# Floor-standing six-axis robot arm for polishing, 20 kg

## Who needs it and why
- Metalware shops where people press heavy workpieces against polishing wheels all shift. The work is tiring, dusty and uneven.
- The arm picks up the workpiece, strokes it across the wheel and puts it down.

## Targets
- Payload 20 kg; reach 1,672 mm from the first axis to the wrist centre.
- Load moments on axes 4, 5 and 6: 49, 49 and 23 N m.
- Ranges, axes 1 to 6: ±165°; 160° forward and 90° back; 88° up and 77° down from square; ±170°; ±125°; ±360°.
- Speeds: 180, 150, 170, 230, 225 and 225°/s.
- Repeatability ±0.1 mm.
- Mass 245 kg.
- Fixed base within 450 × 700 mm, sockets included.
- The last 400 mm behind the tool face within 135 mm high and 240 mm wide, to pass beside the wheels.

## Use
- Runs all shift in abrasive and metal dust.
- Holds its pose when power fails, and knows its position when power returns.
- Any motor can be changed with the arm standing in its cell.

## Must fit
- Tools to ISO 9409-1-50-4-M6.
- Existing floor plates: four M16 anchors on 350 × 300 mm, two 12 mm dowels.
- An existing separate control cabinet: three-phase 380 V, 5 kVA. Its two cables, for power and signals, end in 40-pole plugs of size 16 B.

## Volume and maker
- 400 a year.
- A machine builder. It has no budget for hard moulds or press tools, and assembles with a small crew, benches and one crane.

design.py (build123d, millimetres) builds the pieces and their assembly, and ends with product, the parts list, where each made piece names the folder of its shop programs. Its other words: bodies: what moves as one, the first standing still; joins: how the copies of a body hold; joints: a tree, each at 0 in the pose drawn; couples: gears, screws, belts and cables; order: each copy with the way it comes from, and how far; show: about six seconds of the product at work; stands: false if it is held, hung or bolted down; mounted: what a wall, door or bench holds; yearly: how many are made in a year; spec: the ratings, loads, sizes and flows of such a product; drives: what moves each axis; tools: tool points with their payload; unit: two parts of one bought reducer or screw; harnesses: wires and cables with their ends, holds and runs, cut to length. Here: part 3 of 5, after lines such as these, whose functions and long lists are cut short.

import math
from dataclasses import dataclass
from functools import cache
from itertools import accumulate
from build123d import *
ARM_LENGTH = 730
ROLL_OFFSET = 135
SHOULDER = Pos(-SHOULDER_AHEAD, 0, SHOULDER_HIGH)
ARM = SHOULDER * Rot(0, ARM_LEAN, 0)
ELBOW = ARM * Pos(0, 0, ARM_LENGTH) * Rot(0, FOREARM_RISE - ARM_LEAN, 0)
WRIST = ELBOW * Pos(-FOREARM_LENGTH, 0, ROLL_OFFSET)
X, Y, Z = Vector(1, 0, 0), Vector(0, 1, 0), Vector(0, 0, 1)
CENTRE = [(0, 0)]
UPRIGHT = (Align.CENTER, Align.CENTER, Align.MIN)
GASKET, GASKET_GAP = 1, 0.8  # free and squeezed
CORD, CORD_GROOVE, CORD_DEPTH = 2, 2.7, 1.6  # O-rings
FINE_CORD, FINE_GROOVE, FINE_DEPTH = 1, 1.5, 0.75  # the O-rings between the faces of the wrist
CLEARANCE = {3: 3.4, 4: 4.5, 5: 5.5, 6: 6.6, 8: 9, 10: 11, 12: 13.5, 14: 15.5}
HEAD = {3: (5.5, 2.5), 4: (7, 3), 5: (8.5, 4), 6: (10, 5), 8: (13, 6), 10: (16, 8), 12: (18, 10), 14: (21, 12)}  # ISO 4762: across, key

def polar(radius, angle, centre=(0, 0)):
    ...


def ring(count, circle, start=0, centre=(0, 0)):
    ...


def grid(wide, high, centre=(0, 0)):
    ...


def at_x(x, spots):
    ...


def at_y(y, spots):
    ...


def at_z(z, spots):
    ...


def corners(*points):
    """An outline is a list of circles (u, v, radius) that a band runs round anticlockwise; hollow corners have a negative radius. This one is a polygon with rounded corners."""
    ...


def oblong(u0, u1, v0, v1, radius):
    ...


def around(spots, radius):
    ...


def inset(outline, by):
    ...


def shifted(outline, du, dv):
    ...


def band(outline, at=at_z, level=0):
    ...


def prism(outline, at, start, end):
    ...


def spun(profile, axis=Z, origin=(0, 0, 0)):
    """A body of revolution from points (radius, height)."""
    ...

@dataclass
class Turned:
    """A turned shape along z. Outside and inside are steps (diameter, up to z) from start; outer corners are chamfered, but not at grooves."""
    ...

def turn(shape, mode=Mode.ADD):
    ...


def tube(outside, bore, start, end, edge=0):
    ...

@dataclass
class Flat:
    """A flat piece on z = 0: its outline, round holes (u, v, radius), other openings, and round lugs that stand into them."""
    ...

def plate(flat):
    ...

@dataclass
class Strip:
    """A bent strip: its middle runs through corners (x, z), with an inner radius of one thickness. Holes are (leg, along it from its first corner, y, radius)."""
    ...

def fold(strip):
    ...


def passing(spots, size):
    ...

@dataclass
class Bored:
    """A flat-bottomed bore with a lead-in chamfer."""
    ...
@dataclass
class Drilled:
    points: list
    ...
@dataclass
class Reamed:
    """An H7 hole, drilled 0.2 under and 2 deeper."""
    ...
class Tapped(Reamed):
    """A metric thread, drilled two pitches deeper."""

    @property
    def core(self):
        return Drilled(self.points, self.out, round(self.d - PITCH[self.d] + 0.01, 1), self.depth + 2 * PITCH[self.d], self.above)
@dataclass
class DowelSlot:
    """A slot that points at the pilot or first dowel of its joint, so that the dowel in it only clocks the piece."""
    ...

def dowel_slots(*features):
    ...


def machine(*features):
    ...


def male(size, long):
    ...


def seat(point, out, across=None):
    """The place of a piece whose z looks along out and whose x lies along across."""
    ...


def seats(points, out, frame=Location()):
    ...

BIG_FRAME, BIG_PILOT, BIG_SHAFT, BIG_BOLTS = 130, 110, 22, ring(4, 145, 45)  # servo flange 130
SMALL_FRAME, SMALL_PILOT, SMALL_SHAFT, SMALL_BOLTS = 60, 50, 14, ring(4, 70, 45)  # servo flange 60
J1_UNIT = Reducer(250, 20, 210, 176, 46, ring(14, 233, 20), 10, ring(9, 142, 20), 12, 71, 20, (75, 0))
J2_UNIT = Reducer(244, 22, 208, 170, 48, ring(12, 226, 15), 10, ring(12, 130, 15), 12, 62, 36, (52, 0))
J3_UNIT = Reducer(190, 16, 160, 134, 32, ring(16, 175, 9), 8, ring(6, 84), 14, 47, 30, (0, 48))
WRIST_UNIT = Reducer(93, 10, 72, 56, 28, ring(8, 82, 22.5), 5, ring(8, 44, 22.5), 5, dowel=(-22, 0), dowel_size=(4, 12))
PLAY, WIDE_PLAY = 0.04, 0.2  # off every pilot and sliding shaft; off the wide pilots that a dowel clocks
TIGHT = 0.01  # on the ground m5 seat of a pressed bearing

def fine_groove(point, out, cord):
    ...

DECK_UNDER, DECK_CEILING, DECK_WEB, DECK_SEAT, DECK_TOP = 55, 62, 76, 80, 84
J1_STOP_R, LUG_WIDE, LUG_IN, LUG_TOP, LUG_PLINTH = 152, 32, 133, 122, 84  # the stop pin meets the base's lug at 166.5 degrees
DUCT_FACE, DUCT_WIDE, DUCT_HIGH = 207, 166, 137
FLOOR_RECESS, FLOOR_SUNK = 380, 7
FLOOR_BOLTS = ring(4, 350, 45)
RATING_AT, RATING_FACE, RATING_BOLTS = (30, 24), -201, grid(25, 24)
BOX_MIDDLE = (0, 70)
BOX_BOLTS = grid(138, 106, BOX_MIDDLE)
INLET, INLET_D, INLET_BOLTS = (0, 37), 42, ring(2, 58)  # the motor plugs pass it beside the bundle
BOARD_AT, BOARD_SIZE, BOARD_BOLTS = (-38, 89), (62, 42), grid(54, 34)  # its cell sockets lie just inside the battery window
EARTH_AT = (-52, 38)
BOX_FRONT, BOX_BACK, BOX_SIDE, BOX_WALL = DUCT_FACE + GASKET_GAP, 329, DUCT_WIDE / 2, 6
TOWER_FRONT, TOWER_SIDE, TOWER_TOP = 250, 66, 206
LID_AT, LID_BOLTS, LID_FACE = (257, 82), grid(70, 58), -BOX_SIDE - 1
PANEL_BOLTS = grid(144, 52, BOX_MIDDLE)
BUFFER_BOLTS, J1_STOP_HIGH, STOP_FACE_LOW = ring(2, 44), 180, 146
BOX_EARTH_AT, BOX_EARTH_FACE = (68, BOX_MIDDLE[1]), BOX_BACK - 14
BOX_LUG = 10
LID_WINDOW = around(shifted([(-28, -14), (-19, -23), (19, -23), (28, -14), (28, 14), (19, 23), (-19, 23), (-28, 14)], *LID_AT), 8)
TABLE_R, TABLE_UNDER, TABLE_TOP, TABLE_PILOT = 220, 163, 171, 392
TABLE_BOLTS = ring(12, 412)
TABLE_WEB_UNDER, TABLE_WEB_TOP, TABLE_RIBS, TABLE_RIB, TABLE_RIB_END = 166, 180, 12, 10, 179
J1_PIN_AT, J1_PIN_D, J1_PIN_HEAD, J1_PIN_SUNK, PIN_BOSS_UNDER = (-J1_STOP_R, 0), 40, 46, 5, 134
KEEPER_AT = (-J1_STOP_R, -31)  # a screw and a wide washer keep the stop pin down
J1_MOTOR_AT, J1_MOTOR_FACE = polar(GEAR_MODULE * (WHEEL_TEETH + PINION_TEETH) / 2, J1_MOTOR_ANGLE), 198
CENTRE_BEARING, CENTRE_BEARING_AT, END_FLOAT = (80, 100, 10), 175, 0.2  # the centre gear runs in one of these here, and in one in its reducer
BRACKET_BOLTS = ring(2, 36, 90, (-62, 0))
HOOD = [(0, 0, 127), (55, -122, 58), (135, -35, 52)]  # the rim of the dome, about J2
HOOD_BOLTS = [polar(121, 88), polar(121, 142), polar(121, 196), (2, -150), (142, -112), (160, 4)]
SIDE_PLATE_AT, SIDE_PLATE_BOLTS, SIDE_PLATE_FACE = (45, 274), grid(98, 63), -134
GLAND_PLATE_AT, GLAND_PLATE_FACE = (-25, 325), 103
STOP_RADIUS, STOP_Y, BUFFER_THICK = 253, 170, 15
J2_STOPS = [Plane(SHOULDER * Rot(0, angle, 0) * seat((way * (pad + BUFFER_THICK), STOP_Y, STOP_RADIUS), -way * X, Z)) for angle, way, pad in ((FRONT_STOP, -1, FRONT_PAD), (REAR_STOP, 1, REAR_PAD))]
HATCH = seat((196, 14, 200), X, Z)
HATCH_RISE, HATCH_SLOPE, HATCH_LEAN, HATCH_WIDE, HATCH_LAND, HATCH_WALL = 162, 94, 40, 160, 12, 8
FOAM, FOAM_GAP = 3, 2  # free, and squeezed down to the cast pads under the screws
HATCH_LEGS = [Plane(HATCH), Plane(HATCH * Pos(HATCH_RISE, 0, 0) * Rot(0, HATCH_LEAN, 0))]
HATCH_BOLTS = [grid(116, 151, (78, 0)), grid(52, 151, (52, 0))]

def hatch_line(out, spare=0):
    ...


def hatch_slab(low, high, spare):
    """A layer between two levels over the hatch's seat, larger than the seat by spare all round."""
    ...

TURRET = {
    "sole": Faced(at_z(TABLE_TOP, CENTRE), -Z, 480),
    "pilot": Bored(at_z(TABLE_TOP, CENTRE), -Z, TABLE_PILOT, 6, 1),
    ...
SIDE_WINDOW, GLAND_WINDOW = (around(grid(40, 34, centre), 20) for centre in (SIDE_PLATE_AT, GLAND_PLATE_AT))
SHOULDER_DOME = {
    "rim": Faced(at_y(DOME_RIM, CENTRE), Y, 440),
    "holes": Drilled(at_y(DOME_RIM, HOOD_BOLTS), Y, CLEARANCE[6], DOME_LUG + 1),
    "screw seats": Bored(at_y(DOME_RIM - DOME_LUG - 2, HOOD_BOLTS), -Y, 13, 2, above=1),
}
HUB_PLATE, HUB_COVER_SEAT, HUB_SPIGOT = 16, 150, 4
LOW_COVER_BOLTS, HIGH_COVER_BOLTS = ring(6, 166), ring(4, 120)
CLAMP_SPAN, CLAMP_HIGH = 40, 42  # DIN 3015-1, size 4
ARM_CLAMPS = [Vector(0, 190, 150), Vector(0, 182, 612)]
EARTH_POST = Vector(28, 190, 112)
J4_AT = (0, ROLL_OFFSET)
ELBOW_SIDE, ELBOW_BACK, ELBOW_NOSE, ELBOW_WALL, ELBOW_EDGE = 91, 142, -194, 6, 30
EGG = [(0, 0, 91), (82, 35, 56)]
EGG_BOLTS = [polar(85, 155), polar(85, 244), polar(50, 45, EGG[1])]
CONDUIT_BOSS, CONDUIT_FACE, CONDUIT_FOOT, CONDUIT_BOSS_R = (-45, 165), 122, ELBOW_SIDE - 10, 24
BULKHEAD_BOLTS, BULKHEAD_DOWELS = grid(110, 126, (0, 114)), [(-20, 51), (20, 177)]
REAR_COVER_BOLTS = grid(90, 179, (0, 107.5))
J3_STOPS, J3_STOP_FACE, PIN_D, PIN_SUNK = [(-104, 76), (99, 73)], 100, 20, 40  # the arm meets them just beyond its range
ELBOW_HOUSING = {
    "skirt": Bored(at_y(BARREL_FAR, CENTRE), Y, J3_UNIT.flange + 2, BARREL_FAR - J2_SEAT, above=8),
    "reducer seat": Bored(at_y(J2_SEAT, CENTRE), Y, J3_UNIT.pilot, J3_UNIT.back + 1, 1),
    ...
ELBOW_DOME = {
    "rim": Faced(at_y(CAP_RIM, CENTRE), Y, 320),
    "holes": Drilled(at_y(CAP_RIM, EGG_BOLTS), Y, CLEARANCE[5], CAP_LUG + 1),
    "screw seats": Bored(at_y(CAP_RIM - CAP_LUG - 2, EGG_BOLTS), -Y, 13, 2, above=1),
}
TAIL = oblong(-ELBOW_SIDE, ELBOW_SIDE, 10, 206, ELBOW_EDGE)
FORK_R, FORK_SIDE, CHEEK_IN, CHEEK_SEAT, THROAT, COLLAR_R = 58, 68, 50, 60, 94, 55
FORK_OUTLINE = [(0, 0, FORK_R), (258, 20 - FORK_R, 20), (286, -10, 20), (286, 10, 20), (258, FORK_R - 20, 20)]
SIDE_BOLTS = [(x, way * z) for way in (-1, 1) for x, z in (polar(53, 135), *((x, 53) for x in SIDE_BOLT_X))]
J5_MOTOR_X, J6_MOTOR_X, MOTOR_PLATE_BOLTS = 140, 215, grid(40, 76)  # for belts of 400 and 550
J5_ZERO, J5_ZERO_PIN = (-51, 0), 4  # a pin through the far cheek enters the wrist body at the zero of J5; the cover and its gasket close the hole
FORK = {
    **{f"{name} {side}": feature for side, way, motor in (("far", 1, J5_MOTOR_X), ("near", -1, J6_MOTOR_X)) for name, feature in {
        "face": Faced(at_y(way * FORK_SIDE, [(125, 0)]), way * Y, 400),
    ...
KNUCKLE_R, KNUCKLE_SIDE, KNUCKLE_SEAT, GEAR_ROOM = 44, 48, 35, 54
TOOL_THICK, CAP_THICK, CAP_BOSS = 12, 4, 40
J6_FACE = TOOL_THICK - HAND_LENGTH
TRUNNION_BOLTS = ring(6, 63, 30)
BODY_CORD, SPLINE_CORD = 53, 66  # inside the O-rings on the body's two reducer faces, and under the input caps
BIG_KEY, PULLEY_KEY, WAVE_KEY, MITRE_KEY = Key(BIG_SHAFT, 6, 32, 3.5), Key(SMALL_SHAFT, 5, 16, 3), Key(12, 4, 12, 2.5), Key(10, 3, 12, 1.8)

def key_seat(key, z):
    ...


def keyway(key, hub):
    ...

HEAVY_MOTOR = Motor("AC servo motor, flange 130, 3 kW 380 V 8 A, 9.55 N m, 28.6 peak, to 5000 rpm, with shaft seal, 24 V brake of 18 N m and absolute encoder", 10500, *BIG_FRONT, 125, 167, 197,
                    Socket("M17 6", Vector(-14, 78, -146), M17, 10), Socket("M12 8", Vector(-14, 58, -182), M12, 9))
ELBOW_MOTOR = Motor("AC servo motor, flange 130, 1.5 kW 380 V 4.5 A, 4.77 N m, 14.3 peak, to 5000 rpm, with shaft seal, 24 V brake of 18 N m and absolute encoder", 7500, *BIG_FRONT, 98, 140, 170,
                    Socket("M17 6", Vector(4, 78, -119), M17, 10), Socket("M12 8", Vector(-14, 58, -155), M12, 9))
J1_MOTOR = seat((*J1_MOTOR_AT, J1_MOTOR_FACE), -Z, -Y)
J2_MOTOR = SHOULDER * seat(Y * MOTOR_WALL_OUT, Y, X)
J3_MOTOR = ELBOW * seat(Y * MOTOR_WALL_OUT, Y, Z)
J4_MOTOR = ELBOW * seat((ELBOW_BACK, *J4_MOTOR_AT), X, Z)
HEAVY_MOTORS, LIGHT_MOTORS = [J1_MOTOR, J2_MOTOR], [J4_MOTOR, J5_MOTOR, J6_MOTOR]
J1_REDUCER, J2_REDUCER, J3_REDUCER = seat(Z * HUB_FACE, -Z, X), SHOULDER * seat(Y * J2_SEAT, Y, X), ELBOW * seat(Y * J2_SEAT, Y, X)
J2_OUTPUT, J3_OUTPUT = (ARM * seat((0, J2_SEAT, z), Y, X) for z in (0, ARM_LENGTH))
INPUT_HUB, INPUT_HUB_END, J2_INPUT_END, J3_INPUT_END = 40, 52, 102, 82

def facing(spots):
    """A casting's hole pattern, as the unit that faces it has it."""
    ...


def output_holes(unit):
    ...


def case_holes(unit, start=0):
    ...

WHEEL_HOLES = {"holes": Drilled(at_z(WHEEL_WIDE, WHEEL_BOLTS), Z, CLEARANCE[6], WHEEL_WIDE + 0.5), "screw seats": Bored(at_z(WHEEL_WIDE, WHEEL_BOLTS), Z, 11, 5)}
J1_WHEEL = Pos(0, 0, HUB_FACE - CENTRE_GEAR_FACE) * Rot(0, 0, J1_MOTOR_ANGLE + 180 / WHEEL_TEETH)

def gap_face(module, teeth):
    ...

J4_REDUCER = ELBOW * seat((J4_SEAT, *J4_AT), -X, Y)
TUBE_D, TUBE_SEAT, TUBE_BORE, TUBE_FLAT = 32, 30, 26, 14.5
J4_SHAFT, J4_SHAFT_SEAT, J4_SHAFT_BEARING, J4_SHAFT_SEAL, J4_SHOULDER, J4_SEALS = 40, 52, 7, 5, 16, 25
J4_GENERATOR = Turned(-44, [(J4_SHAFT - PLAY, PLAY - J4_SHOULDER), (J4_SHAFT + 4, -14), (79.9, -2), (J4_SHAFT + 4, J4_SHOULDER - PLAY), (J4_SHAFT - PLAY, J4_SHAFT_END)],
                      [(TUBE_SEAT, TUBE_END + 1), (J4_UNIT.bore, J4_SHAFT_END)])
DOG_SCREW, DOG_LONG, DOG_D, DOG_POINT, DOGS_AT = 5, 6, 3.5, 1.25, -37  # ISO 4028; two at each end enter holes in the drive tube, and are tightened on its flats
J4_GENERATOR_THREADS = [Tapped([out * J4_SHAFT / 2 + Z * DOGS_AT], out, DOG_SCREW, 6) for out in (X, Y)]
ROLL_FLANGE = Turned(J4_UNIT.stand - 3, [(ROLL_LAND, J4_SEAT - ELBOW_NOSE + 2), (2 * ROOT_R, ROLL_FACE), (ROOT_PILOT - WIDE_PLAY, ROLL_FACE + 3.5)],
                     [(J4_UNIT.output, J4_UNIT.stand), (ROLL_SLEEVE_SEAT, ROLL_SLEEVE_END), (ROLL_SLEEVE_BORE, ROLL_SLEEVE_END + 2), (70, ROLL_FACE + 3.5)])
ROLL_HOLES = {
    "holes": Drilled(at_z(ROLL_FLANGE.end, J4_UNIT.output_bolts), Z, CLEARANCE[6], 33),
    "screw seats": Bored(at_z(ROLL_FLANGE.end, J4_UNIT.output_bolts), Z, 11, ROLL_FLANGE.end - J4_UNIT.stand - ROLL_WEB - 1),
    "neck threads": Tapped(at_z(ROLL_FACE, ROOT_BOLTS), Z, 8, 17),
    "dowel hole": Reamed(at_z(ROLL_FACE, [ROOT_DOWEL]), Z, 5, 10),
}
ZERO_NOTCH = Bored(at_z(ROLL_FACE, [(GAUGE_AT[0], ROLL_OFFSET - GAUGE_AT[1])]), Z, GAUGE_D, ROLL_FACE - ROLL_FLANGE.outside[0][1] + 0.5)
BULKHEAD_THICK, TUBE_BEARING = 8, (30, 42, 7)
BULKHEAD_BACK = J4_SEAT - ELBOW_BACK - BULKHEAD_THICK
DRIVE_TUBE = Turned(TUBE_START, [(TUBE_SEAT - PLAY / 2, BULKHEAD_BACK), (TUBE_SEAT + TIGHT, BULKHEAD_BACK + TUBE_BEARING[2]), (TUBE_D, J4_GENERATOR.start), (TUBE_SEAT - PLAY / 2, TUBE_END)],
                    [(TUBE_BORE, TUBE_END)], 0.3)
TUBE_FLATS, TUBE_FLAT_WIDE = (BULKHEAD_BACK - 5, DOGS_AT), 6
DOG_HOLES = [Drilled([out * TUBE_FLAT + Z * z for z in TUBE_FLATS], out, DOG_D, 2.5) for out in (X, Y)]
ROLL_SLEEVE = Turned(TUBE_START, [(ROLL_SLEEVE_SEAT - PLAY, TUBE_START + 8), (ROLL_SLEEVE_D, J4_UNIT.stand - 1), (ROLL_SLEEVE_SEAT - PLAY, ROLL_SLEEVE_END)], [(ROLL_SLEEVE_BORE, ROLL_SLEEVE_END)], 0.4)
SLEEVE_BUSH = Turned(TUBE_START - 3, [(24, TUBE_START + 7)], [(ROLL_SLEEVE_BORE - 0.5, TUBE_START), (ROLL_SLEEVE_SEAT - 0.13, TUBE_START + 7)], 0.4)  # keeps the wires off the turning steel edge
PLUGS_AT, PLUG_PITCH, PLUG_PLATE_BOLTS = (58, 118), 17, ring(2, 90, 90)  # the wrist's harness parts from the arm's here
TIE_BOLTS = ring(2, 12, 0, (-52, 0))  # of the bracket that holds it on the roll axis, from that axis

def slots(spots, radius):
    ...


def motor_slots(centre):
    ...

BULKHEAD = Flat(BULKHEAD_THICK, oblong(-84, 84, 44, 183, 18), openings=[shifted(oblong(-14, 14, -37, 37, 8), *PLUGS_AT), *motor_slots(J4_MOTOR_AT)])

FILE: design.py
BULKHEAD_HOLES = {
    "holes": Drilled(at_z(BULKHEAD_THICK, BULKHEAD_BOLTS), Z, CLEARANCE[6], BULKHEAD_THICK + 0.5),
    "dowel hole": Reamed(at_z(BULKHEAD_THICK, BULKHEAD_DOWELS[1:]), Z, 5, BULKHEAD_THICK + 0.5),
    "bearing seat": Bored(at_z(BULKHEAD_THICK, [J4_AT]), Z, TUBE_BEARING[1], BULKHEAD_THICK + 0.5, 0.5),  # this bearing floats: the reducer locates the tube
    "threads": Tapped(at_z(BULKHEAD_THICK, shifted(PLUG_PLATE_BOLTS, *PLUGS_AT) + [(0, ROLL_OFFSET + u) for u, _ in TIE_BOLTS]), Z, 4, BULKHEAD_THICK + 2),
}
BULKHEAD_SLOT = DowelSlot(Vector(*BULKHEAD_DOWELS[0], 0), -Z, Vector(*BULKHEAD_DOWELS[1], 0), 5, BULKHEAD_THICK)  # the dowel nearer the bearing locates, this one clocks


def make_wave_case(unit, shape, race, start, *holes):
    with BuildPart() as case:
        turn(shape)
        turn(race, Mode.SUBTRACT)
        machine(case_holes(unit, start), *holes)
    return case.part


def make_flexspline(unit, shape, race):
    with BuildPart() as cup:
        turn(shape)
        turn(tube(race.outside[0][0], race.inside[0][0] - 2 * PLAY, race.start - PLAY, race.end + PLAY), Mode.SUBTRACT)
        machine(*output_holes(unit))
    return cup.part


def make_j4_generator():
    with BuildPart() as generator:
        turn(J4_GENERATOR)
        machine(*J4_GENERATOR_THREADS)
    return generator.part


def make_roll_flange():
    with BuildPart() as flange:
        turn(ROLL_FLANGE)
        machine(*ROLL_HOLES.values(), ZERO_NOTCH)
    return flange.part


def make_roll_sleeve():
    with BuildPart() as sleeve:
        turn(ROLL_SLEEVE)
    return sleeve.part


def make_sleeve_bush():
    with BuildPart() as bush:
        turn(SLEEVE_BUSH)
    return bush.part


def make_drive_tube():
    with BuildPart() as shaft:
        turn(DRIVE_TUBE)
        with Locations(*((0, 0, z) for z in TUBE_FLATS)), PolarLocations(TUBE_FLAT + 1, 2, 0, 180):
            Box(2, TUBE_D, TUBE_FLAT_WIDE, mode=Mode.SUBTRACT)
        machine(*DOG_HOLES)
    return shaft.part


def make_bulkhead():
    with BuildPart() as bulkhead:
        plate(BULKHEAD)
        machine(*BULKHEAD_HOLES.values())
        dowel_slots(BULKHEAD_SLOT)
    return bulkhead.part


# ---------------------------------------------------------------- Pulleys and belts, HTD 5M, 9 wide; a pulley's nose stands on z = 0
BELT_PITCH, BELT_WIDE, BELT_BACK, PITCH_LINE = 5, 9, 1.7, 0.57
GROOVE_DEEP, GROOVE_ROOT, GROOVE_TIP, GROOVE_FLANK = 2.16, 1.56, 0.48, 7  # the HTD 5M groove: depth, root and tip radius, and the lean of each flank
PULLEY_FACE = 11


@dataclass
class Pulley:
    """Nose and tail are the steps (diameter, length) before and behind the teeth; the set screws stand at (diameter, z) of the hub."""
    teeth: int
    bore: float
    nose: list
    tail: list
    hub: tuple
    screw: int
    screws_out: tuple

    @property
    def radius(self):
        return round(self.teeth * BELT_PITCH / 2 / math.pi - PITCH_LINE, 2)

    @property
    def teeth_from(self):
        return sum(long for _, long in self.nose)

    def turned(self, radius):
        steps = [*self.nose, (2 * radius, PULLEY_FACE), *self.tail]
        ends = list(accumulate(long for _, long in steps))
        return Turned(0, [(d, end) for (d, _), end in zip(steps, ends)], [(self.bore, ends[-1])], 0.3)

    @property
    def blank(self):
        return self.turned(self.radius)

    def groove(self, angle=0):
        """Tip, root and tip of one groove, as circles of an outline."""
        root, tip = self.radius - GROOVE_DEEP + GROOVE_ROOT, self.radius - GROOVE_TIP
        half = GROOVE_FLANK + math.degrees(math.asin((GROOVE_ROOT + GROOVE_TIP - root * math.sin(math.radians(GROOVE_FLANK))) / tip))
        return [(*polar(tip, angle - half), GROOVE_TIP), (*polar(root, angle), -GROOVE_ROOT), (*polar(tip, angle + half), GROOVE_TIP)]

    @property
    def threads(self):
        d, z = self.hub
        return [Tapped([out * d / 2 + Z * z], out, self.screw, (d - self.bore) / 2 + 2) for out in self.screws_out]


SMALL_PULLEY = Pulley(24, SMALL_SHAFT, [(18, 2)], [(42, 1), (26, 6)], (26, 17), 3, (X,))
LARGE_PULLEY = Pulley(30, TUBE_SEAT, [(33.5, 1), (J4_SHAFT, 8)], [(52, 3)], (J4_SHAFT, BULKHEAD_BACK - TUBE_FLATS[0]), DOG_SCREW, (X, Y))


def make_pulley(pulley):
    teeth = [circle for k in range(pulley.teeth) for circle in pulley.groove(360 * k / pulley.teeth)]
    with BuildPart() as wheel:
        turn(pulley.turned(pulley.radius - GROOVE_DEEP - 0.5))
        with BuildSketch(Plane.XY.offset(pulley.teeth_from)):
            add(Face(band(teeth)))
            Circle(pulley.bore / 2 + 1, mode=Mode.SUBTRACT)
        extrude(amount=PULLEY_FACE)
        if pulley is SMALL_PULLEY:
            keyway(PULLEY_KEY, pulley.blank)
        machine(*pulley.threads)
    return wheel.part


def make_small_pulley():
    return make_pulley(SMALL_PULLEY)


def make_large_pulley():
    return make_pulley(LARGE_PULLEY)


def make_belt(driven, motor_at):
    # A belt has teeth in the pulleys' grooves, and only its back is drawn
    wrap = [(0, 0, driven.radius), (*motor_at, SMALL_PULLEY.radius)]
    with BuildPart() as belt:
        plate(Flat(BELT_WIDE, inset(wrap, -BELT_BACK), openings=[wrap]))
    return belt.part


# ---------------------------------------------------------------- Wrist: J5 and J6 share reducer, cap and bearings; the reducer's z looks toward its output
J5_REDUCER = WRIST * seat(Y * CHEEK_SEAT, -Y, X)
J6_REDUCER = WRIST * seat(X * (J6_FACE + WRIST_UNIT.stand), -X, Z)
NEAR_CHEEK = WRIST * seat((0, 0, 0), -Y, X)
SHAFT_BEARING, TIP_BEARING, TRUNNION_BEARING = (15, 24, 5), (10, 19, 5), (35, 55, 10)
CAP_BEARING_AT, TIP_BEARING_AT, WAVE_KEY_AT, CLIP_D, CLIP_THICK = -19, 14, -1, 9, 1.1
CAP_SEAL, CAP_SEAL_AT, CROSS_SEAL = (17, 25, 4), -13.7, (15, 22, 5)  # lip seals on the input shafts keep the grease from the belts
CAP_BACK = -WRIST_UNIT.thick - CAP_THICK
WRIST_RACE = tube(66, 52, 14, 21)
WRIST_CASE = Turned(-WRIST_UNIT.thick, [(WRIST_UNIT.flange, 0), (WRIST_UNIT.pilot - PLAY, 23.5)], [(60, -7.8), (51.2, -1), (WRIST_UNIT.output + 0.2, 23.5)])
ZERO_THREAD = Tapped([Vector(WRIST_UNIT.flange / 2, 0, -WRIST_UNIT.thick / 2)], X, 5, 11.5)  # takes the gauge that finds the tool flange's pin hole at the zero of J6
SPLINE_GROOVE = fine_groove(Z * WRIST_CASE.start, -Z, SPLINE_CORD)
WRIST_FLEXSPLINE = Turned(-9, [(51, 12), (WRIST_UNIT.output - PLAY, WRIST_UNIT.stand)], [(49.6, TIP_BEARING_AT), (TIP_BEARING[1], TIP_BEARING_AT + TIP_BEARING[2]), (16, 21), (0, WRIST_UNIT.stand)], 0)
WRIST_GENERATOR = Turned(-9, [(49.5, -1), (21, 7)], [(WAVE_KEY.shaft, 7)], 0.3)
INPUT_CAP = Turned(CAP_BEARING_AT - 1.5, [(CAP_BOSS - PLAY, CAP_BACK), (WRIST_UNIT.flange, -WRIST_UNIT.thick), (60 - PLAY, -8)],
                   [(21, CAP_BEARING_AT), (SHAFT_BEARING[1], CAP_SEAL_AT), (CAP_SEAL[1], CAP_SEAL_AT + CAP_SEAL[2]), (54, -8)])
MITRE_MODULE, MITRE_TEETH, MITRE_TOE, MITRE_BACK, MITRE_HUB = 1.5, 20, 12.5, 28, 24  # from the apex
MITRE_THREAD = Tapped([Vector(MITRE_HUB / 2, 0, 23)], X, 4, 7)
MITRE_KEY_AT, J6_APEX = (MITRE_TOE + MITRE_BACK) / 2, J6_FACE + WRIST_UNIT.stand
PULLEY_AT = CHEEK_SEAT - CAP_BEARING_AT  # from the wrist centre, on both sides
PULLEY_END = PULLEY_AT + SMALL_PULLEY.blank.end
PULLEY_KEY_AT = (PULLEY_AT + PULLEY_END) / 2
TIP_SHOULDER = TIP_BEARING_AT - END_FLOAT  # so that cap and reducer never clamp the two bearings
CLIP_GROOVE_END = WRIST_GENERATOR.end + CLIP_THICK + 0.05
WAVE_END = [(SHAFT_BEARING[0], CAP_BEARING_AT + SHAFT_BEARING[2]), (CAP_SEAL[0], WRIST_GENERATOR.start), (WAVE_KEY.shaft - PLAY / 2, WRIST_GENERATOR.end), (CLIP_D, CLIP_GROOVE_END),
            (WAVE_KEY.shaft - PLAY / 2, TIP_SHOULDER), (TIP_BEARING[0] + TIGHT, TIP_SHOULDER + TIP_BEARING[2])]
J5_SHAFT = Turned(CHEEK_SEAT - PULLEY_END, [(SMALL_SHAFT - PLAY / 2, CAP_BEARING_AT + 0.2), *WAVE_END], edge=0.3)
J6_SHAFT = Turned(J6_APEX + MITRE_TOE, [(MITRE_KEY.shaft - PLAY / 2, J6_APEX + MITRE_BACK), (14, CAP_BEARING_AT), *WAVE_END], edge=0.3)
CROSS_BEARINGS = (KNUCKLE_SEAT - 4, PULLEY_AT - SHAFT_BEARING[2])
CROSS_SHAFT = Turned(MITRE_TOE, [(MITRE_KEY.shaft - PLAY / 2, MITRE_BACK), (17, CROSS_BEARINGS[0]), (SHAFT_BEARING[0], PULLEY_AT - 0.2), (SMALL_SHAFT - PLAY / 2, PULLEY_END)], edge=0.3)
TRUNNION_FLANGE, TRUNNION_CORD, CROSS_SEAL_AT = KNUCKLE_SEAT + 6, KNUCKLE_SEAT - 3, CROSS_BEARINGS[1] - CROSS_SEAL[2] - 2
TRUNNION = Turned(MITRE_BACK + 1, [(GEAR_ROOM - PLAY, TRUNNION_CORD - CORD_GROOVE / 2), (GEAR_ROOM - 2 * CORD_DEPTH, TRUNNION_CORD + CORD_GROOVE / 2), (GEAR_ROOM - PLAY, KNUCKLE_SEAT),
                                   (71, TRUNNION_FLANGE), (40, CHEEK_IN), (TRUNNION_BEARING[0] + TIGHT, CHEEK_SEAT), (34, PULLEY_AT)],
                  [(SHAFT_BEARING[1], CROSS_BEARINGS[0] + SHAFT_BEARING[2]), (20, CROSS_SEAL_AT), (CROSS_SEAL[1], CROSS_BEARINGS[1]), (SHAFT_BEARING[1], PULLEY_AT)], 0.3)
TRUNNION_HOLES = Drilled(at_z(TRUNNION_FLANGE, TRUNNION_BOLTS), Z, CLEARANCE[4], 7)
TRUNNION_FLOAT = 0.5  # behind the outer ring of the trunnion's bearing, so that the J5 reducer alone locates the wrist
RETAINER = Turned(CHEEK_IN, [(WRIST_UNIT.pilot - PLAY, CHEEK_SEAT), (WRIST_UNIT.flange, FORK_SIDE)], [(TRUNNION_BEARING[1], CHEEK_SEAT + TRUNNION_FLOAT), (50, CHEEK_SEAT + 2), (35, FORK_SIDE)])
RETAINER_HOLES = Drilled(at_z(FORK_SIDE, WRIST_UNIT.case_bolts), Z, CLEARANCE[5], 9)
CAP_HOLES = Drilled(at_z(-WRIST_UNIT.thick, WRIST_UNIT.case_bolts), Z, CLEARANCE[5], CAP_THICK + 1)
TOOL_FACE, TOOL_WEB = WRIST_UNIT.stand + TOOL_THICK, 6.5
TOOL_FLANGE = Turned(WRIST_UNIT.stand - 3, [(63, TOOL_FACE)], [(WRIST_UNIT.output, WRIST_UNIT.stand), (20, TOOL_FACE - 6), (31.5, TOOL_FACE)])  # ISO 9409-1-50-4-M6
TOOL_HOLES = {
    "holes": Drilled(at_z(TOOL_FACE, WRIST_UNIT.output_bolts), Z, CLEARANCE[5], TOOL_THICK + 0.5),
    "screw seats": Bored(at_z(TOOL_FACE, WRIST_UNIT.output_bolts), Z, 9.5, TOOL_THICK - TOOL_WEB),
    "tool threads": Tapped(at_z(TOOL_FACE, ring(4, 50, 45)), Z, 6, 8),
    "pin hole": Reamed(at_z(TOOL_FACE, [(25, 0)]), Z, 6, 7),
}
TOOL_SLOT = WRIST_UNIT.dowel_slot(Z * WRIST_UNIT.stand, at_z, -Z)
J6_INPUT = J6_REDUCER * Rot(0, 0, 180 / MITRE_TEETH)
MITRES = [NEAR_CHEEK, J6_INPUT * Pos(0, 0, J6_APEX)]
OVER = Rot(180, 0, 0)
MOTOR_PULLEY_AT = PULLEY_AT + 2 * SMALL_PULLEY.teeth_from + PULLEY_FACE - FORK_SIDE
J4_PULLEY_AT = BULKHEAD_THICK + LARGE_PULLEY.teeth_from + PULLEY_FACE + SMALL_PULLEY.teeth_from
SMALL_PULLEYS = [*(motor * Pos(0, 0, z) * OVER for motor, z in zip(LIGHT_MOTORS, (J4_PULLEY_AT, MOTOR_PULLEY_AT, MOTOR_PULLEY_AT))),
                 J5_REDUCER * Pos(0, 0, CAP_BEARING_AT) * OVER, NEAR_CHEEK * Pos(0, 0, PULLEY_AT)]

TUBE_PULLEY = J4_REDUCER * seat(Z * BULKHEAD_BACK, -Z, Y)


def make_wrist_generator():
    with BuildPart() as generator:
        turn(WRIST_GENERATOR)
        keyway(WAVE_KEY, WRIST_GENERATOR)
    return generator.part


def make_input_cap():
    with BuildPart() as cap:
        turn(INPUT_CAP)
        machine(CAP_HOLES)
    return cap.part


def make_j5_shaft():
    with BuildPart() as shaft:
        turn(J5_SHAFT)
        key_seat(WAVE_KEY, WAVE_KEY_AT)
        key_seat(PULLEY_KEY, CHEEK_SEAT - PULLEY_KEY_AT)
    return shaft.part


def make_j6_shaft():
    with BuildPart() as shaft:
        turn(J6_SHAFT)
        key_seat(WAVE_KEY, WAVE_KEY_AT)
        key_seat(MITRE_KEY, J6_APEX + MITRE_KEY_AT)
    return shaft.part


def make_cross_shaft():
    with BuildPart() as shaft:
        turn(CROSS_SHAFT)
        key_seat(MITRE_KEY, MITRE_KEY_AT)
        key_seat(PULLEY_KEY, PULLEY_KEY_AT)
    return shaft.part


def make_trunnion():
    with BuildPart() as trunnion:
        turn(TRUNNION)
        machine(TRUNNION_HOLES)
    return trunnion.part


def make_bearing_retainer():
    with BuildPart() as retainer:
        turn(RETAINER)
        machine(RETAINER_HOLES)
    return retainer.part


def make_tool_flange():
    with BuildPart() as flange:
        turn(TOOL_FLANGE)
        machine(*TOOL_HOLES.values())
        dowel_slots(TOOL_SLOT)
    return flange.part


def make_mitre_gear():
    pitch, rise = MITRE_MODULE * MITRE_TEETH / 2, MITRE_MODULE / math.sqrt(2)
    tip, heel = (pitch + rise, pitch - rise), (pitch - 2 * rise, pitch + 2 * rise)
    toe = MITRE_TOE / heel[1]
    gap = Plane((0, 0, 2 * pitch), x_dir=X - Z, z_dir=X + Z).location * gap_face(MITRE_MODULE, MITRE_TEETH * math.sqrt(2)).outer_wire()
    ends = [scale(gap, share, about=(0, 0, 0)).wire() for share in (toe - 0.05, 1.05)]
    with BuildPart() as gear:
        add(spun([(MITRE_KEY.shaft / 2, MITRE_TOE), (toe * heel[0], MITRE_TOE), (toe * tip[0], toe * tip[1]), tip, heel, (MITRE_HUB / 2, heel[1]), (MITRE_HUB / 2, MITRE_BACK), (MITRE_KEY.shaft / 2, MITRE_BACK)]))
        keyway(MITRE_KEY, tube(MITRE_HUB, MITRE_KEY.shaft, MITRE_TOE, MITRE_BACK))
        with PolarLocations(0, MITRE_TEETH):
            add(Solid.make_loft(ends, ruled=True), mode=Mode.SUBTRACT, clean=False)
        machine(MITRE_THREAD)
    return gear.part


# ---------------------------------------------------------------- Sheet pieces and gaskets
THIN, THICK = 1.5, 4
FLOOR_PLATE = Flat(THIN, around(CENTRE, FLOOR_RECESS / 2 - 1), passing(FLOOR_BOLTS, 5))
RATING_PLATE = Flat(THIN, around(RATING_BOLTS, 6), passing(RATING_BOLTS, 3))
CELL_CLAMP_SPAN = 46  # the cells are clamped to two flush studs in the lid, and come out with it
CELL_STUDS = ring(2, CELL_CLAMP_SPAN, 90)
BATTERY_LID = Flat(THIN, around(LID_BOLTS, 8), passing(LID_BOLTS, 4) + around(CELL_STUDS, 1.5))
LOW_HUB_COVER = Flat(THIN, around(CENTRE, 89), passing(LOW_COVER_BOLTS, 4))
HIGH_HUB_COVER = Flat(THIN, around(CENTRE, 65.5), passing(HIGH_COVER_BOLTS, 4))
SOCKETS_AT, SOCKET_BOLTS, SOCKET_CUT = ring(2, 88, 180), grid(32, 103), oblong(-17.5, 17.5, -41, 41, 2)  # bulkhead housings, size 16 B
SOCKET_PLATE = Flat(THICK, oblong(-81, 81, -66, 66, 6), passing(shifted(PANEL_BOLTS, 0, -BOX_MIDDLE[1]), 5), [shifted(SOCKET_CUT, *spot) for spot in SOCKETS_AT])
SOCKET_THREADS = Tapped(at_z(THICK, [bolt for spot in SOCKETS_AT for bolt in shifted(SOCKET_BOLTS, *spot)]), Z, 4, THICK + 2)
STOP_PLATE = Flat(THICK, oblong(-64, 64, -30, 24, 3), passing(BUFFER_BOLTS, 8))  # blanks the seat of an optional range switch, and takes no blow
TURRET_PLATE = Flat(THICK, around(SIDE_PLATE_BOLTS, 15), passing(SIDE_PLATE_BOLTS, 10))
GLAND_PLATE = Flat(THICK, around(SIDE_PLATE_BOLTS, 10), passing(SIDE_PLATE_BOLTS, 6) + around(CENTRE, 16.25))
MOTOR_PLATE = Flat(THICK, oblong(-34, 34, -44, 44, 5), openings=motor_slots(CENTRE[0]) + slots(MOTOR_PLATE_BOLTS, CLEARANCE[4] / 2))
BUFFER = Flat(BUFFER_THICK, oblong(-31, 31, -20, 20, 4), passing(BUFFER_BOLTS, 6))
BUFFER_SEATS = Bored(at_z(BUFFER_THICK, BUFFER_BOLTS), Z, 11, 7)
HATCH_PATH = hatch_line(FOAM_GAP + THICK / 2)
HATCH_GROWN = HATCH_PATH[1][0] - HATCH_RISE
MOTOR_HATCH = Strip(THICK, HATCH_WIDE + 2, shifted(HATCH_PATH, 0, -FOAM_GAP), [(leg, u + leg * HATCH_GROWN, v, CLEARANCE[4] / 2) for leg, bolts in enumerate(HATCH_BOLTS) for u, v in bolts])
BOX_RIM = oblong(1 - BOX_SIDE, BOX_SIDE - 1, 4, DUCT_HIGH - 1, 6)
BOX_GASKET = Flat(GASKET, BOX_RIM, passing(BOX_BOLTS, 6) + passing(PANEL_BOLTS, 5), [inset(BOX_RIM, 5)], around(BOX_BOLTS, 11) + around(PANEL_BOLTS, 8))
LID_GASKET = Flat(GASKET, BATTERY_LID.outline, passing(LID_BOLTS, 4), [shifted(LID_WINDOW, -LID_AT[0], -LID_AT[1])])
WINDOW_GASKET = Flat(GASKET, GLAND_PLATE.outline, TURRET_PLATE.holes, [shifted(SIDE_WINDOW, -SIDE_PLATE_AT[0], -SIDE_PLATE_AT[1])])
SHOULDER_GASKET = Flat(GASKET, HOOD, passing(HOOD_BOLTS, 6), [inset(HOOD, 8)], around(HOOD_BOLTS, 9))
ELBOW_GASKET = Flat(GASKET, EGG, passing(EGG_BOLTS, 5), [inset(EGG, 6)], around(EGG_BOLTS, 5.8))
REAR_GASKET = Flat(GASKET, TAIL, passing(REAR_COVER_BOLTS, 5), [inset(TAIL, 6)], around(REAR_COVER_BOLTS, 7))
SIDE_GASKET = Flat(GASKET, FORK_OUTLINE, passing(SIDE_BOLTS, 4), [inset(FORK_OUTLINE, 6)], [*around(SIDE_BOLTS, 4.8), (J5_ZERO[0] - 1, 0, 4.8)])
CELL_D, CELL_LONG = 14.5, 50
CELL_PAD = Flat(3, oblong(-CELL_LONG / 2 - 4, CELL_LONG / 2 + 4, -CELL_D, CELL_D, 2),
                openings=[oblong(-CELL_LONG / 2 - 0.3, CELL_LONG / 2 + 0.3, v - 4.9, v + 4.9, 0) for v in (-CELL_D / 2, CELL_D / 2)])  # each cell is pressed into a slot
CELL_AXIS = GASKET_GAP + CELL_D / 2
HAT_SIDE, HAT_TOP, HAT_FOOT = CELL_D + 0.2 + THIN / 2, CELL_AXIS + CELL_D / 2 + THIN / 2, 4.5
CELL_CLAMP = Strip(THIN, 24, [(-CELL_CLAMP_SPAN / 2 - HAT_FOOT, THIN / 2), (-HAT_SIDE, THIN / 2), (-HAT_SIDE, HAT_TOP), (HAT_SIDE, HAT_TOP), (HAT_SIDE, THIN / 2), (CELL_CLAMP_SPAN / 2 + HAT_FOOT, THIN / 2)],
                   [(0, HAT_FOOT, 0, CLEARANCE[3] / 2), (4, CELL_CLAMP_SPAN / 2 - HAT_SIDE, 0, CLEARANCE[3] / 2)])
BRACKET_HEEL, BRACKET_NECK, TIE_ABOVE = -73, (-14, 272), 16  # tall, so that the twist of J1 spreads over the whole height of the turret
HARNESS_BRACKET = Strip(THICK, 56, [(BRACKET_HEEL, THICK / 2), (-46, THICK / 2), BRACKET_NECK, (BRACKET_NECK[0], BRACKET_NECK[1] + TIE_ABOVE + 12)],
                        [*((0, x - BRACKET_HEEL, y, CLEARANCE[6] / 2) for x, y in BRACKET_BOLTS), (2, TIE_ABOVE, -10, 4), (2, TIE_ABOVE, 10, 4)])
WRIST_BUNDLE, TIE_HEEL, TIE_KNEE, TIE_HIGH = 10, -64, (-35, 30), 38
TIE_TONGUE = -(WRIST_BUNDLE + THIN) / 2
TIE_BRACKET = Strip(THIN, 20, [(TIE_HEEL, THIN / 2), (TIE_KNEE[0], THIN / 2), TIE_KNEE, (TIE_TONGUE, TIE_KNEE[1]), (TIE_TONGUE, TIE_HIGH + 5)],
                    [*((0, u - TIE_HEEL, 0, CLEARANCE[4] / 2) for u, _ in TIE_BOLTS), *((3, TIE_HIGH - TIE_KNEE[1], y, 2) for y in (-5, 5))])
WRIST_PLUGS = {name: ((k - 1.5) * PLUG_PITCH, columns) for k, (name, columns) in enumerate((("J5 power", 3), ("J5 signal", 4), ("J6 signal", 4), ("J6 power", 3)))}  # place, and pins in a row
PLUG_PLATE = Flat(THIN, oblong(-19, 19, -51, 51, 5), passing(PLUG_PLATE_BOLTS, 4),
                  [oblong(-1.5 * pins - 1, 1.5 * pins + 1, v - 4, v + 4, 0) for v, pins in WRIST_PLUGS.values()])  # cut out for Micro-Fit 3.0 panel plugs


def sheet_piece(flat, *features):
    with BuildPart() as piece:
        plate(flat)
        machine(*features)
    return piece.part


def make_floor_plate():
    return sheet_piece(FLOOR_PLATE)


def make_rating_plate():
    return sheet_piece(RATING_PLATE)


def make_battery_lid():
    return sheet_piece(BATTERY_LID)


def make_low_hub_cover():
    return sheet_piece(LOW_HUB_COVER)


def make_high_hub_cover():
    return sheet_piece(HIGH_HUB_COVER)


def make_socket_plate():
    return sheet_piece(SOCKET_PLATE, SOCKET_THREADS)


def make_stop_plate():
    return sheet_piece(STOP_PLATE)


def make_turret_plate():
    return sheet_piece(TURRET_PLATE)


def make_gland_plate():
    return sheet_piece(GLAND_PLATE)


def make_motor_plate():
    return sheet_piece(MOTOR_PLATE)


def make_buffer():
    return sheet_piece(BUFFER, BUFFER_SEATS)


def make_motor_hatch():
    with BuildPart() as hatch:
        fold(MOTOR_HATCH)
    return hatch.part


def make_hatch_seal():
    with BuildPart() as tape:
        add(hatch_slab(0, FOAM, 0))
        add(hatch_slab(-1, FOAM + 1, -HATCH_LAND), mode=Mode.SUBTRACT)
        add([HATCH.inverse() * leg.location * prism([pad], at_z, -1, FOAM + 1) for leg, bolts in zip(HATCH_LEGS, HATCH_BOLTS) for pad in around(bolts, 4.1)], mode=Mode.SUBTRACT)
    return tape.part


def make_box_gasket():
    return sheet_piece(BOX_GASKET)


def make_lid_gasket():
    return sheet_piece(LID_GASKET)


def make_window_gasket():
    return sheet_piece(WINDOW_GASKET)


def make_shoulder_gasket():
    return sheet_piece(SHOULDER_GASKET)


def make_elbow_gasket():
    return sheet_piece(ELBOW_GASKET)


def make_rear_gasket():
    return sheet_piece(REAR_GASKET)


def make_side_gasket():
    return sheet_piece(SIDE_GASKET)


def make_cell_pad():
    return sheet_piece(CELL_PAD)


def make_cell_clamp():
    with BuildPart() as clamp:
        fold(CELL_CLAMP)
    return clamp.part


def make_harness_bracket():
    with BuildPart() as bracket:
        fold(HARNESS_BRACKET)
    return bracket.part


def make_tie_bracket():
    with BuildPart() as bracket:
        fold(TIE_BRACKET)
    return bracket.part


def make_plug_plate():
    return sheet_piece(PLUG_PLATE)


BOARD_STAND = 6
BATTERY_BOARD = Flat(1.6, oblong(-BOARD_SIZE[0] / 2, BOARD_SIZE[0] / 2, -BOARD_SIZE[1] / 2, BOARD_SIZE[1] / 2, 0), around(BOARD_BOLTS, 1.6))


def make_battery_board():
    return sheet_piece(BATTERY_BOARD)


# ---------------------------------------------------------------- Hard stops of J1 and J3: steel pins in elastomer sleeves
# The J1 pin hangs from the turntable and meets a lug of the base. It bears the drive's peak (16 kN) at 290 MPa; in a crash at full speed it bends, and is drawn upward and renewed
J1_BUFFER = tube(J1_PIN_D - 1, 25, 0, PIN_BOSS_UNDER - LUG_PLINTH - 6)
J1_PIN_LONG = J1_BUFFER.end + TABLE_WEB_TOP - PIN_BOSS_UNDER
J1_STOP_PIN = Turned(0, [(J1_BUFFER.inside[0][0] - PLAY, J1_BUFFER.end), (J1_PIN_D - PLAY, J1_PIN_LONG - J1_PIN_SUNK), (J1_PIN_HEAD, J1_PIN_LONG)])
PULLER_THREAD = Tapped(at_z(J1_PIN_LONG, CENTRE), Z, 10, 18)
BUFFER_SLEEVE = tube(32, PIN_D, 0, 44)
STOP_PIN = Turned(-PIN_SUNK, [(PIN_D - PLAY, BUFFER_SLEEVE.end), (25, BUFFER_SLEEVE.end + 3)], edge=0.3)
PIN_SCREW_SEAT = Bored(at_z(STOP_PIN.end, CENTRE), Z, 14, 10)


def make_j1_stop_pin():
    with BuildPart() as pin:
        turn(J1_STOP_PIN)
        machine(PULLER_THREAD)
    return pin.part


def make_stop_pin():
    with BuildPart() as pin:
        turn(STOP_PIN)
        Hole(CLEARANCE[8] / 2)
        machine(PIN_SCREW_SEAT)
    return pin.part


# ---------------------------------------------------------------- Standard parts
def make_screw(size, length):
    across, key = HEAD[size]
    with BuildPart() as screw:
        turn(Turned(-length, [(size, 0), (across, size)], edge=size / 15))
        with BuildSketch(Plane.XY.offset(size)):
            RegularPolygon(key / 2, 6, major_radius=False)
        extrude(amount=-0.55 * size, mode=Mode.SUBTRACT)
    return screw.part


def make_set_screw(size, length):
    with BuildPart() as screw:
        turn(Turned(-length, [(size, 0)], edge=size / 10))
        with BuildSketch():
            RegularPolygon(size / 4, 6, major_radius=False)
        extrude(amount=-0.4 * length, mode=Mode.SUBTRACT)
    return screw.part


def make_dog_screw():
    with BuildPart() as screw:
        turn(Turned(-DOG_LONG, [(DOG_D - PLAY, DOG_POINT - DOG_LONG), (DOG_SCREW, 0)], edge=0.3))
        with BuildSketch():
            RegularPolygon(DOG_SCREW / 4, 6, major_radius=False)
        extrude(amount=-2, mode=Mode.SUBTRACT)
    return screw.part


def make_nut(size, spanner, high):
    with BuildPart() as nut:
        with BuildSketch():
            RegularPolygon(spanner / 2, 6, major_radius=False)
            Circle(size / 2, mode=Mode.SUBTRACT)
        extrude(amount=high)
    return nut.part


NIPPLE_SHANK = 5.5


def make_grease_nipple():
    """DIN 71412 B, its head leaning 45 degrees toward -y."""
    with BuildPart() as nipple:
        with BuildSketch():
            RegularPolygon(4.5, 6, major_radius=False)
        extrude(amount=11)
        turn(Turned(-NIPPLE_SHANK, [(6, 1)]))
        add(spun([(0, 0), (3, 0), (3, 8), (2.2, 9), (2.2, 10.5), (3.25, 12), (2, 14.5), (0, 14.5)], Z - Y, Z * 6))
    return nipple.part


def raceway(bearing, play):
    """The line between a ball bearing's rings."""
    bore, outside, wide = bearing
    radius = bore / 2 + 0.16 * (outside - bore) + play
    return [(radius, wide), *[(radius, 0.7 * wide), (radius + 0.2 * wide, wide / 2), (radius, 0.3 * wide)] * (bore > 10), (radius, 0)]


def make_inner_ring(bearing):
    with BuildPart() as inner:
        add(spun([*raceway(bearing, 0), (bearing[0] / 2, 0), (bearing[0] / 2, bearing[2])]))
    return inner.part


def make_outer_ring(bearing):
    with BuildPart() as outer:
        add(spun([*raceway(bearing, PLAY), (bearing[1] / 2, 0), (bearing[1] / 2, bearing[2])]))
    return outer.part


def make_o_ring(inside, thick=CORD):
    with BuildPart() as cord:
        Torus((inside + thick) / 2, thick / 2)
    return cord.part


def make_pilot_o_ring(bore):
    """Stretched by about 1% into the groove of a pilot that fits this bore."""
    return make_o_ring(bore - 2 * CORD_DEPTH)


def make_lip_seal(shaft, outside, wide):
    """DIN 3760 A, its open side on z = 0."""
    r, rim, wall = shaft / 2, outside / 2, wide / 5
    with BuildPart() as seal:
        add(spun([(rim, 0), (rim, wide), (r + 0.75 * wall, wide), (r + 0.75 * wall, wide / 2), (r - 0.2, wide / 4), (r + 0.75 * wall, wall / 2), (r + 1.5 * wall, wall / 2),
                  (r + 1.5 * wall, wide - wall), (rim - wall, wide - wall), (rim - wall, 0)]))
    return seal.part


def make_e_clip():
    with BuildPart() as clip:
        with BuildSketch():
            Circle(9.25)
            Circle(CLIP_D / 2, mode=Mode.SUBTRACT)
            Rectangle(10, 0.85 * CLIP_D, align=(Align.MIN, Align.CENTER), mode=Mode.SUBTRACT)
        extrude(amount=CLIP_THICK)
    return clip.part


def make_eye_bolt():
    """DIN 580 M10, for 170 kg at 45 degrees: it takes one leg of the sling, and the other goes round the shoulder."""
    with BuildPart() as eye:
        turn(Turned(-17, [(10, 0), (25, 8)]))
        with Locations((0, 0, 23)):
            Torus(17.5, 5, rotation=(90, 0, 0))
    return eye.part


@dataclass
class Gland:
    thread: int
    shank: float
    spanner: float
    high: float
    bore: float
    grip: float

    def bought(self, name, grams):
        return {"bought": name, "material": "PA6", "finish": "black plastic", "grams": grams, "threads": male(self.thread, self.shank)}


CONDUIT_D, CONDUIT_BORE, ARM_BUNDLE = 27, 20, 15
BASE_GLAND, SMALL_GLAND, CONDUIT_GLAND = Gland(32, 11, 36, 30, 24, 18), Gland(20, 8, 24, 22, 14, WRIST_BUNDLE), Gland(32, 12, 36, 32, 24, CONDUIT_D)
TURRET_GLAND = Gland(32, 11, 36, 30, 24, ARM_BUNDLE)
GRIP_LONG = 12


def make_gland(gland):
    with BuildPart() as body:
        with BuildSketch():
            RegularPolygon(gland.spanner / 2, 6, major_radius=False)
        extrude(amount=6)
        turn(Turned(-gland.shank, [(gland.thread, 9), (gland.spanner - 1, gland.high)], edge=1))
        turn(Turned(-gland.shank, [(gland.bore, gland.high - GRIP_LONG), (gland.grip, gland.high)], edge=0), Mode.SUBTRACT)
    return body.part


ENTRY_FLANGE = 6


def make_cable_entry():
    with BuildPart() as entry:
        plate(Flat(ENTRY_FLANGE, oblong(-36, 36, -25, 25, 12), passing(INLET_BOLTS, 5)))
        turn(Turned(0, [(BASE_GLAND.spanner, BASE_GLAND.high)], edge=1))
        turn(Turned(0, [(BASE_GLAND.bore, BASE_GLAND.high - GRIP_LONG), (BASE_GLAND.grip, BASE_GLAND.high)], edge=0), Mode.SUBTRACT)
    return entry.part


def make_pipe_clamp(bore):
    with BuildPart() as clamp:
        plate(Flat(CLAMP_HIGH, oblong(-29, 29, -15, 15, 6), passing(ring(2, CLAMP_SPAN), 6)))
        add(prism([(0, CLAMP_HIGH / 2, bore / 2)], at_y, -15, 15), mode=Mode.SUBTRACT)
    return clamp.part


TIE_MOUNT_HIGH = 5


def make_tie_mount():
    with BuildPart() as mount:
        Box(19, 19, 2, align=UPRIGHT)
        Box(12, 6, TIE_MOUNT_HIGH, align=UPRIGHT)
        with Locations((0, 0, 2)):
            Box(5.5, 6, 1.8, align=UPRIGHT, mode=Mode.SUBTRACT)
    return mount.part


SOCKET_HIGH, INSERT_BACK = 40, -8


def make_socket_housing():
    with BuildPart() as housing:
        plate(Flat(THICK, oblong(-22, 22, -57, 57, 4), passing(SOCKET_BOLTS, 4)))
        add(prism(oblong(-21.5, 21.5, -46.5, 46.5, 5), at_z, THICK, SOCKET_HIGH))
        add(prism([(0, 26, 3.5)], at_x, -23.5, 23.5))
        add(prism(SOCKET_CUT, at_z, 0, SOCKET_HIGH), mode=Mode.SUBTRACT)
    return housing.part


def make_socket_lever():
    with BuildPart() as lever:
        add(prism(shifted([(28, -14, 7), (44, 3, 3), (43, 15, 3)], 0, SOCKET_HIGH), at_x, -23, 23))
        add(prism(shifted(corners((0, -25, 0), (60, -25, 0), (60, 5, 0), (42, 5, 0), (42, 20, 0), (0, 20, 0)), 0, SOCKET_HIGH), at_x, -21.5, 21.5), mode=Mode.SUBTRACT)
    return lever.part


def make_socket_insert():
    with BuildPart() as insert:
        add(prism(inset(SOCKET_CUT, 1), at_z, INSERT_BACK, SOCKET_HIGH + 4))
        add(prism(SOCKET_CUT, at_z, 16, 22))
        with BuildSketch(Plane.XY.offset(SOCKET_HIGH + 4)):
            with GridLocations(7, 6.5, 4, 10):
                Circle(1.5)
        extrude(amount=-10, mode=Mode.SUBTRACT)
    return insert.part


# ---------------------------------------------------------------- Places of the small pieces
COVERED = GASKET_GAP + THICK
PANEL = seat((BOX_BACK + GASKET_GAP, *BOX_MIDDLE), X, Y)
SOCKETS = [PANEL * Pos(*spot, THICK) for spot in SOCKETS_AT]
LID = seat(at_y(LID_FACE, [LID_AT])[0], -Y, X)
RATING = seat((RATING_FACE, *RATING_AT), -X, -Y)
J1_STOP = seat((TOWER_FRONT, 0, J1_STOP_HIGH), -X, -Y)
CELLS = LID * Pos(0, 0, GASKET_GAP) * OVER
BOARD, EARTH, INLET_GLAND = (seat((DUCT_FACE, *spot), X, Y) for spot in (BOARD_AT, EARTH_AT, INLET))
BOX_EARTH = seat((BOX_EARTH_FACE, *BOX_EARTH_AT), X, Y)
J1_PIN = Pos(*J1_PIN_AT, TABLE_WEB_TOP - J1_PIN_LONG)
KEEPER = Pos(*KEEPER_AT, TABLE_WEB_TOP)
WINDOWS = [seat(at_y(SIDE_PLATE_FACE, [SIDE_PLATE_AT])[0], -Y, X), seat(at_y(GLAND_PLATE_FACE, [GLAND_PLATE_AT])[0], Y, X)]
HUBS = [ARM * seat((0, HUB_COVER_SEAT, z), Y, X) for z in (0, ARM_LENGTH)]
CLAMPS = [ARM * seat(point, Y, X) for point in ARM_CLAMPS]
OUTLET, ELBOW_INLET = WINDOWS[1] * Pos(0, 0, COVERED), ELBOW * seat(at_y(CONDUIT_FACE, [CONDUIT_BOSS])[0], Y, X)
BACK = ELBOW * seat(X * ELBOW_BACK, X, Y)
FORK_GLAND = WRIST * seat(FORK["gland thread"].points[0], X, Y)
PLUG_PANEL, TIE_FOOT = BACK * Pos(*PLUGS_AT, BULKHEAD_THICK), BACK * Pos(*J4_AT, BULKHEAD_THICK) * Rot(0, 0, 90)
TIE_MOUNTS = [J4_MOTOR * seat((-SMALL_FRAME / 2, 0, -40), -X, Y), ELBOW * seat((48, ELBOW_SIDE - ELBOW_WALL, 145), -Y, X)]  # they hold the leads clear of the drive tube
SIDES = [WRIST, WRIST * OVER]
WRIST_REDUCERS, WRIST_INPUTS = [J5_REDUCER, J6_REDUCER], [J5_REDUCER, J6_INPUT]
SHAFT_BEARINGS = [place * Pos(0, 0, CAP_BEARING_AT) for place in WRIST_REDUCERS] + [NEAR_CHEEK * Pos(0, 0, z) for z in CROSS_BEARINGS]
BELT_EDGE = (PULLEY_FACE - BELT_WIDE) / 2
WRIST_BELT_AT = PULLEY_AT + SMALL_PULLEY.teeth_from + BELT_EDGE
WASHER_M4, WASHER_M5, LOCK_WASHER, WIDE_WASHER = tube(9, 4.3, 0, 0.8), tube(10, 5.3, 0, 1), tube(12.7, 8.1, 0, 2), tube(24, 8.4, 0, 2)
WASHER_M12 = tube(24, 13, 0, 2.5)  # spreads the load of the carrier's screws on the aluminium base
CORD_MIDDLE, FINE_MIDDLE = CORD_DEPTH - CORD / 2, FINE_DEPTH - FINE_CORD / 2
STOP_PINS = seats(at_y(J3_STOP_FACE, J3_STOPS), Y, ELBOW)
ARM_EARTH = ARM * seat(EARTH_POST, Y, X)


def upon(frames, z, spots=CENTRE):
    return [frame * Pos(u, v, z) for frame in frames for u, v in spots]


def sunk(frames, holes, proud=0):
    return [frame * seat(point + hole.out * proud, hole.out) for frame in frames for hole in holes for point in hole.points]


def floors(frames, counterbore):
    return sunk(frames, [counterbore], -counterbore.depth)


WORLD = [Location()]
DOWELS = upon([BACK], BULKHEAD_THICK - 20, BULKHEAD_DOWELS) + sunk([J4_REDUCER], [ROLL_HOLES["dowel hole"]], -10) + sunk([WRIST], [FORK["dowel hole"]], -10)
CARRIER_DOWELS = [frame * Pos(*facing([unit.dowel])[0], unit.stand - unit.dowel_size[1] / 2) for frame, unit in ((J1_REDUCER, J1_UNIT), (J2_OUTPUT, J2_UNIT), (J3_OUTPUT, J3_UNIT))]
FLANGE_DOWEL = J6_REDUCER * Pos(*WRIST_UNIT.dowel, WRIST_UNIT.stand - WRIST_UNIT.dowel_size[1] / 2)
# Screws are of class 12.9; those that bear on or go into aluminium get only the torque of class 8.8 (M5: 6 N m, 7 kN)
# All but the earth screws are set with medium thread locker, which also seals the plugs and the threads that open into grease
SCREWS = {  # use: size, length, body, places
    "carrier": (12, 45, "base", seats(at_z(DECK_UNDER - WASHER_M12.end, J1_UNIT.output_bolts), -Z)),
    "floor plate": (5, 10, "base", seats(at_z(FLOOR_SUNK - THIN, FLOOR_BOLTS), -Z)),
    "box": (6, 20, "base", seats(at_x(BOX_FRONT + BOX_LUG, BOX_BOLTS), X)),
    "rating plate": (3, 8, "base", upon([RATING], THIN, RATING_BOLTS)),
    "lid": (4, 10, "base", upon([LID], GASKET_GAP + THIN, LID_BOLTS)),
    "socket plate": (5, 16, "base", seats(at_x(BOX_BACK + COVERED, PANEL_BOLTS), X)),
    "sockets": (4, 8, "base", upon(SOCKETS, THICK, SOCKET_BOLTS)),
    "stop plate": (8, 16, "base", upon([J1_STOP], THICK, BUFFER_BOLTS)),
    "inlet": (5, 16, "base", upon([INLET_GLAND], ENTRY_FLANGE, INLET_BOLTS)),
    "board": (3, 16, "base", upon([BOARD], BOARD_STAND + BATTERY_BOARD.thick, BOARD_BOLTS)),
    "earth": (5, 10, "base", upon([EARTH], WASHER_M5.end)),
    "box earth": (5, 10, "base", upon([BOX_EARTH], WASHER_M5.end)),
    "J1 wheel": (6, 20, "J1 wheel", floors([J1_WHEEL], WHEEL_HOLES["screw seats"])),
    "keeper": (8, 16, "turret", upon([KEEPER], WIDE_WASHER.end)),
    "J1 case": (10, 35, "turret", upon([J1_REDUCER], J1_UNIT.thick, facing(J1_UNIT.case_bolts))),
    "J1 motor": (8, 25, "turret", upon([J1_MOTOR * OVER], HEAVY_MOTOR.flange, BIG_BOLTS)),
    "bracket": (6, 12, "turret", upon(WORLD, J1_MOTOR_FACE + THICK, BRACKET_BOLTS)),
    "turret": (10, 20, "turret", seats(at_z(TABLE_UNDER, TABLE_BOLTS), -Z)),
    "J2 case": (10, 40, "turret", upon([J2_REDUCER], J2_UNIT.thick, facing(J2_UNIT.case_bolts))),
    "J2 motor": (8, 25, "turret", upon([J2_MOTOR * OVER], HEAVY_MOTOR.flange, BIG_BOLTS)),
    "J2 input": (6, 70, "J2 rotor", upon([J2_MOTOR], J2_INPUT_END)),
    "shoulder dome": (6, 20, "turret", floors([SHOULDER], SHOULDER_DOME["screw seats"])),
    "turret plate": (10, 16, "turret", upon(WINDOWS[:1], COVERED, SIDE_PLATE_BOLTS)),
    "gland plate": (6, 12, "turret", upon(WINDOWS[1:], COVERED, SIDE_PLATE_BOLTS)),
    "hatch foot": (4, 12, "turret", sunk(WORLD, [TURRET["hatch threads 1"]], THICK)),

    "hatch head": (4, 12, "turret", sunk(WORLD, [TURRET["hatch threads 2"]], THICK)),
    "front buffer": (6, 16, "turret", floors([J2_STOPS[0].location], BUFFER_SEATS)),
    "rear buffer": (6, 16, "turret", floors([J2_STOPS[1].location], BUFFER_SEATS)),
    "J2 output": (12, 35, "lower arm", upon([J2_OUTPUT], J2_UNIT.stand + HUB_PLATE, J2_UNIT.output_bolts)),
    "J3 output": (14, 35, "lower arm", upon([J3_OUTPUT], J3_UNIT.stand + HUB_PLATE, J3_UNIT.output_bolts)),
    "low hub cover": (4, 10, "lower arm", upon(HUBS[:1], THIN, LOW_COVER_BOLTS)),
    "high hub cover": (4, 10, "lower arm", upon(HUBS[1:], THIN, HIGH_COVER_BOLTS)),
    "arm earth": (5, 10, "lower arm", upon([ARM_EARTH], WASHER_M5.end)),
    "arm clamps": (6, 50, "lower arm", upon(CLAMPS, CLAMP_HIGH, ring(2, CLAMP_SPAN))),
    "J3 case": (8, 35, "elbow", upon([J3_REDUCER], J3_UNIT.thick, facing(J3_UNIT.case_bolts))),
    "J3 motor": (8, 25, "elbow", upon([J3_MOTOR * OVER], ELBOW_MOTOR.flange, BIG_BOLTS)),
    "J3 input": (6, 50, "J3 rotor", upon([J3_MOTOR], J3_INPUT_END)),
    "elbow dome": (5, 25, "elbow", floors([ELBOW], ELBOW_DOME["screw seats"])),
    "J3 stops": (8, 90, "elbow", floors(STOP_PINS, PIN_SCREW_SEAT)),
    "grease inlet": (12, 12, "elbow", sunk([ELBOW], [ELBOW_HOUSING["grease port 1"]])),
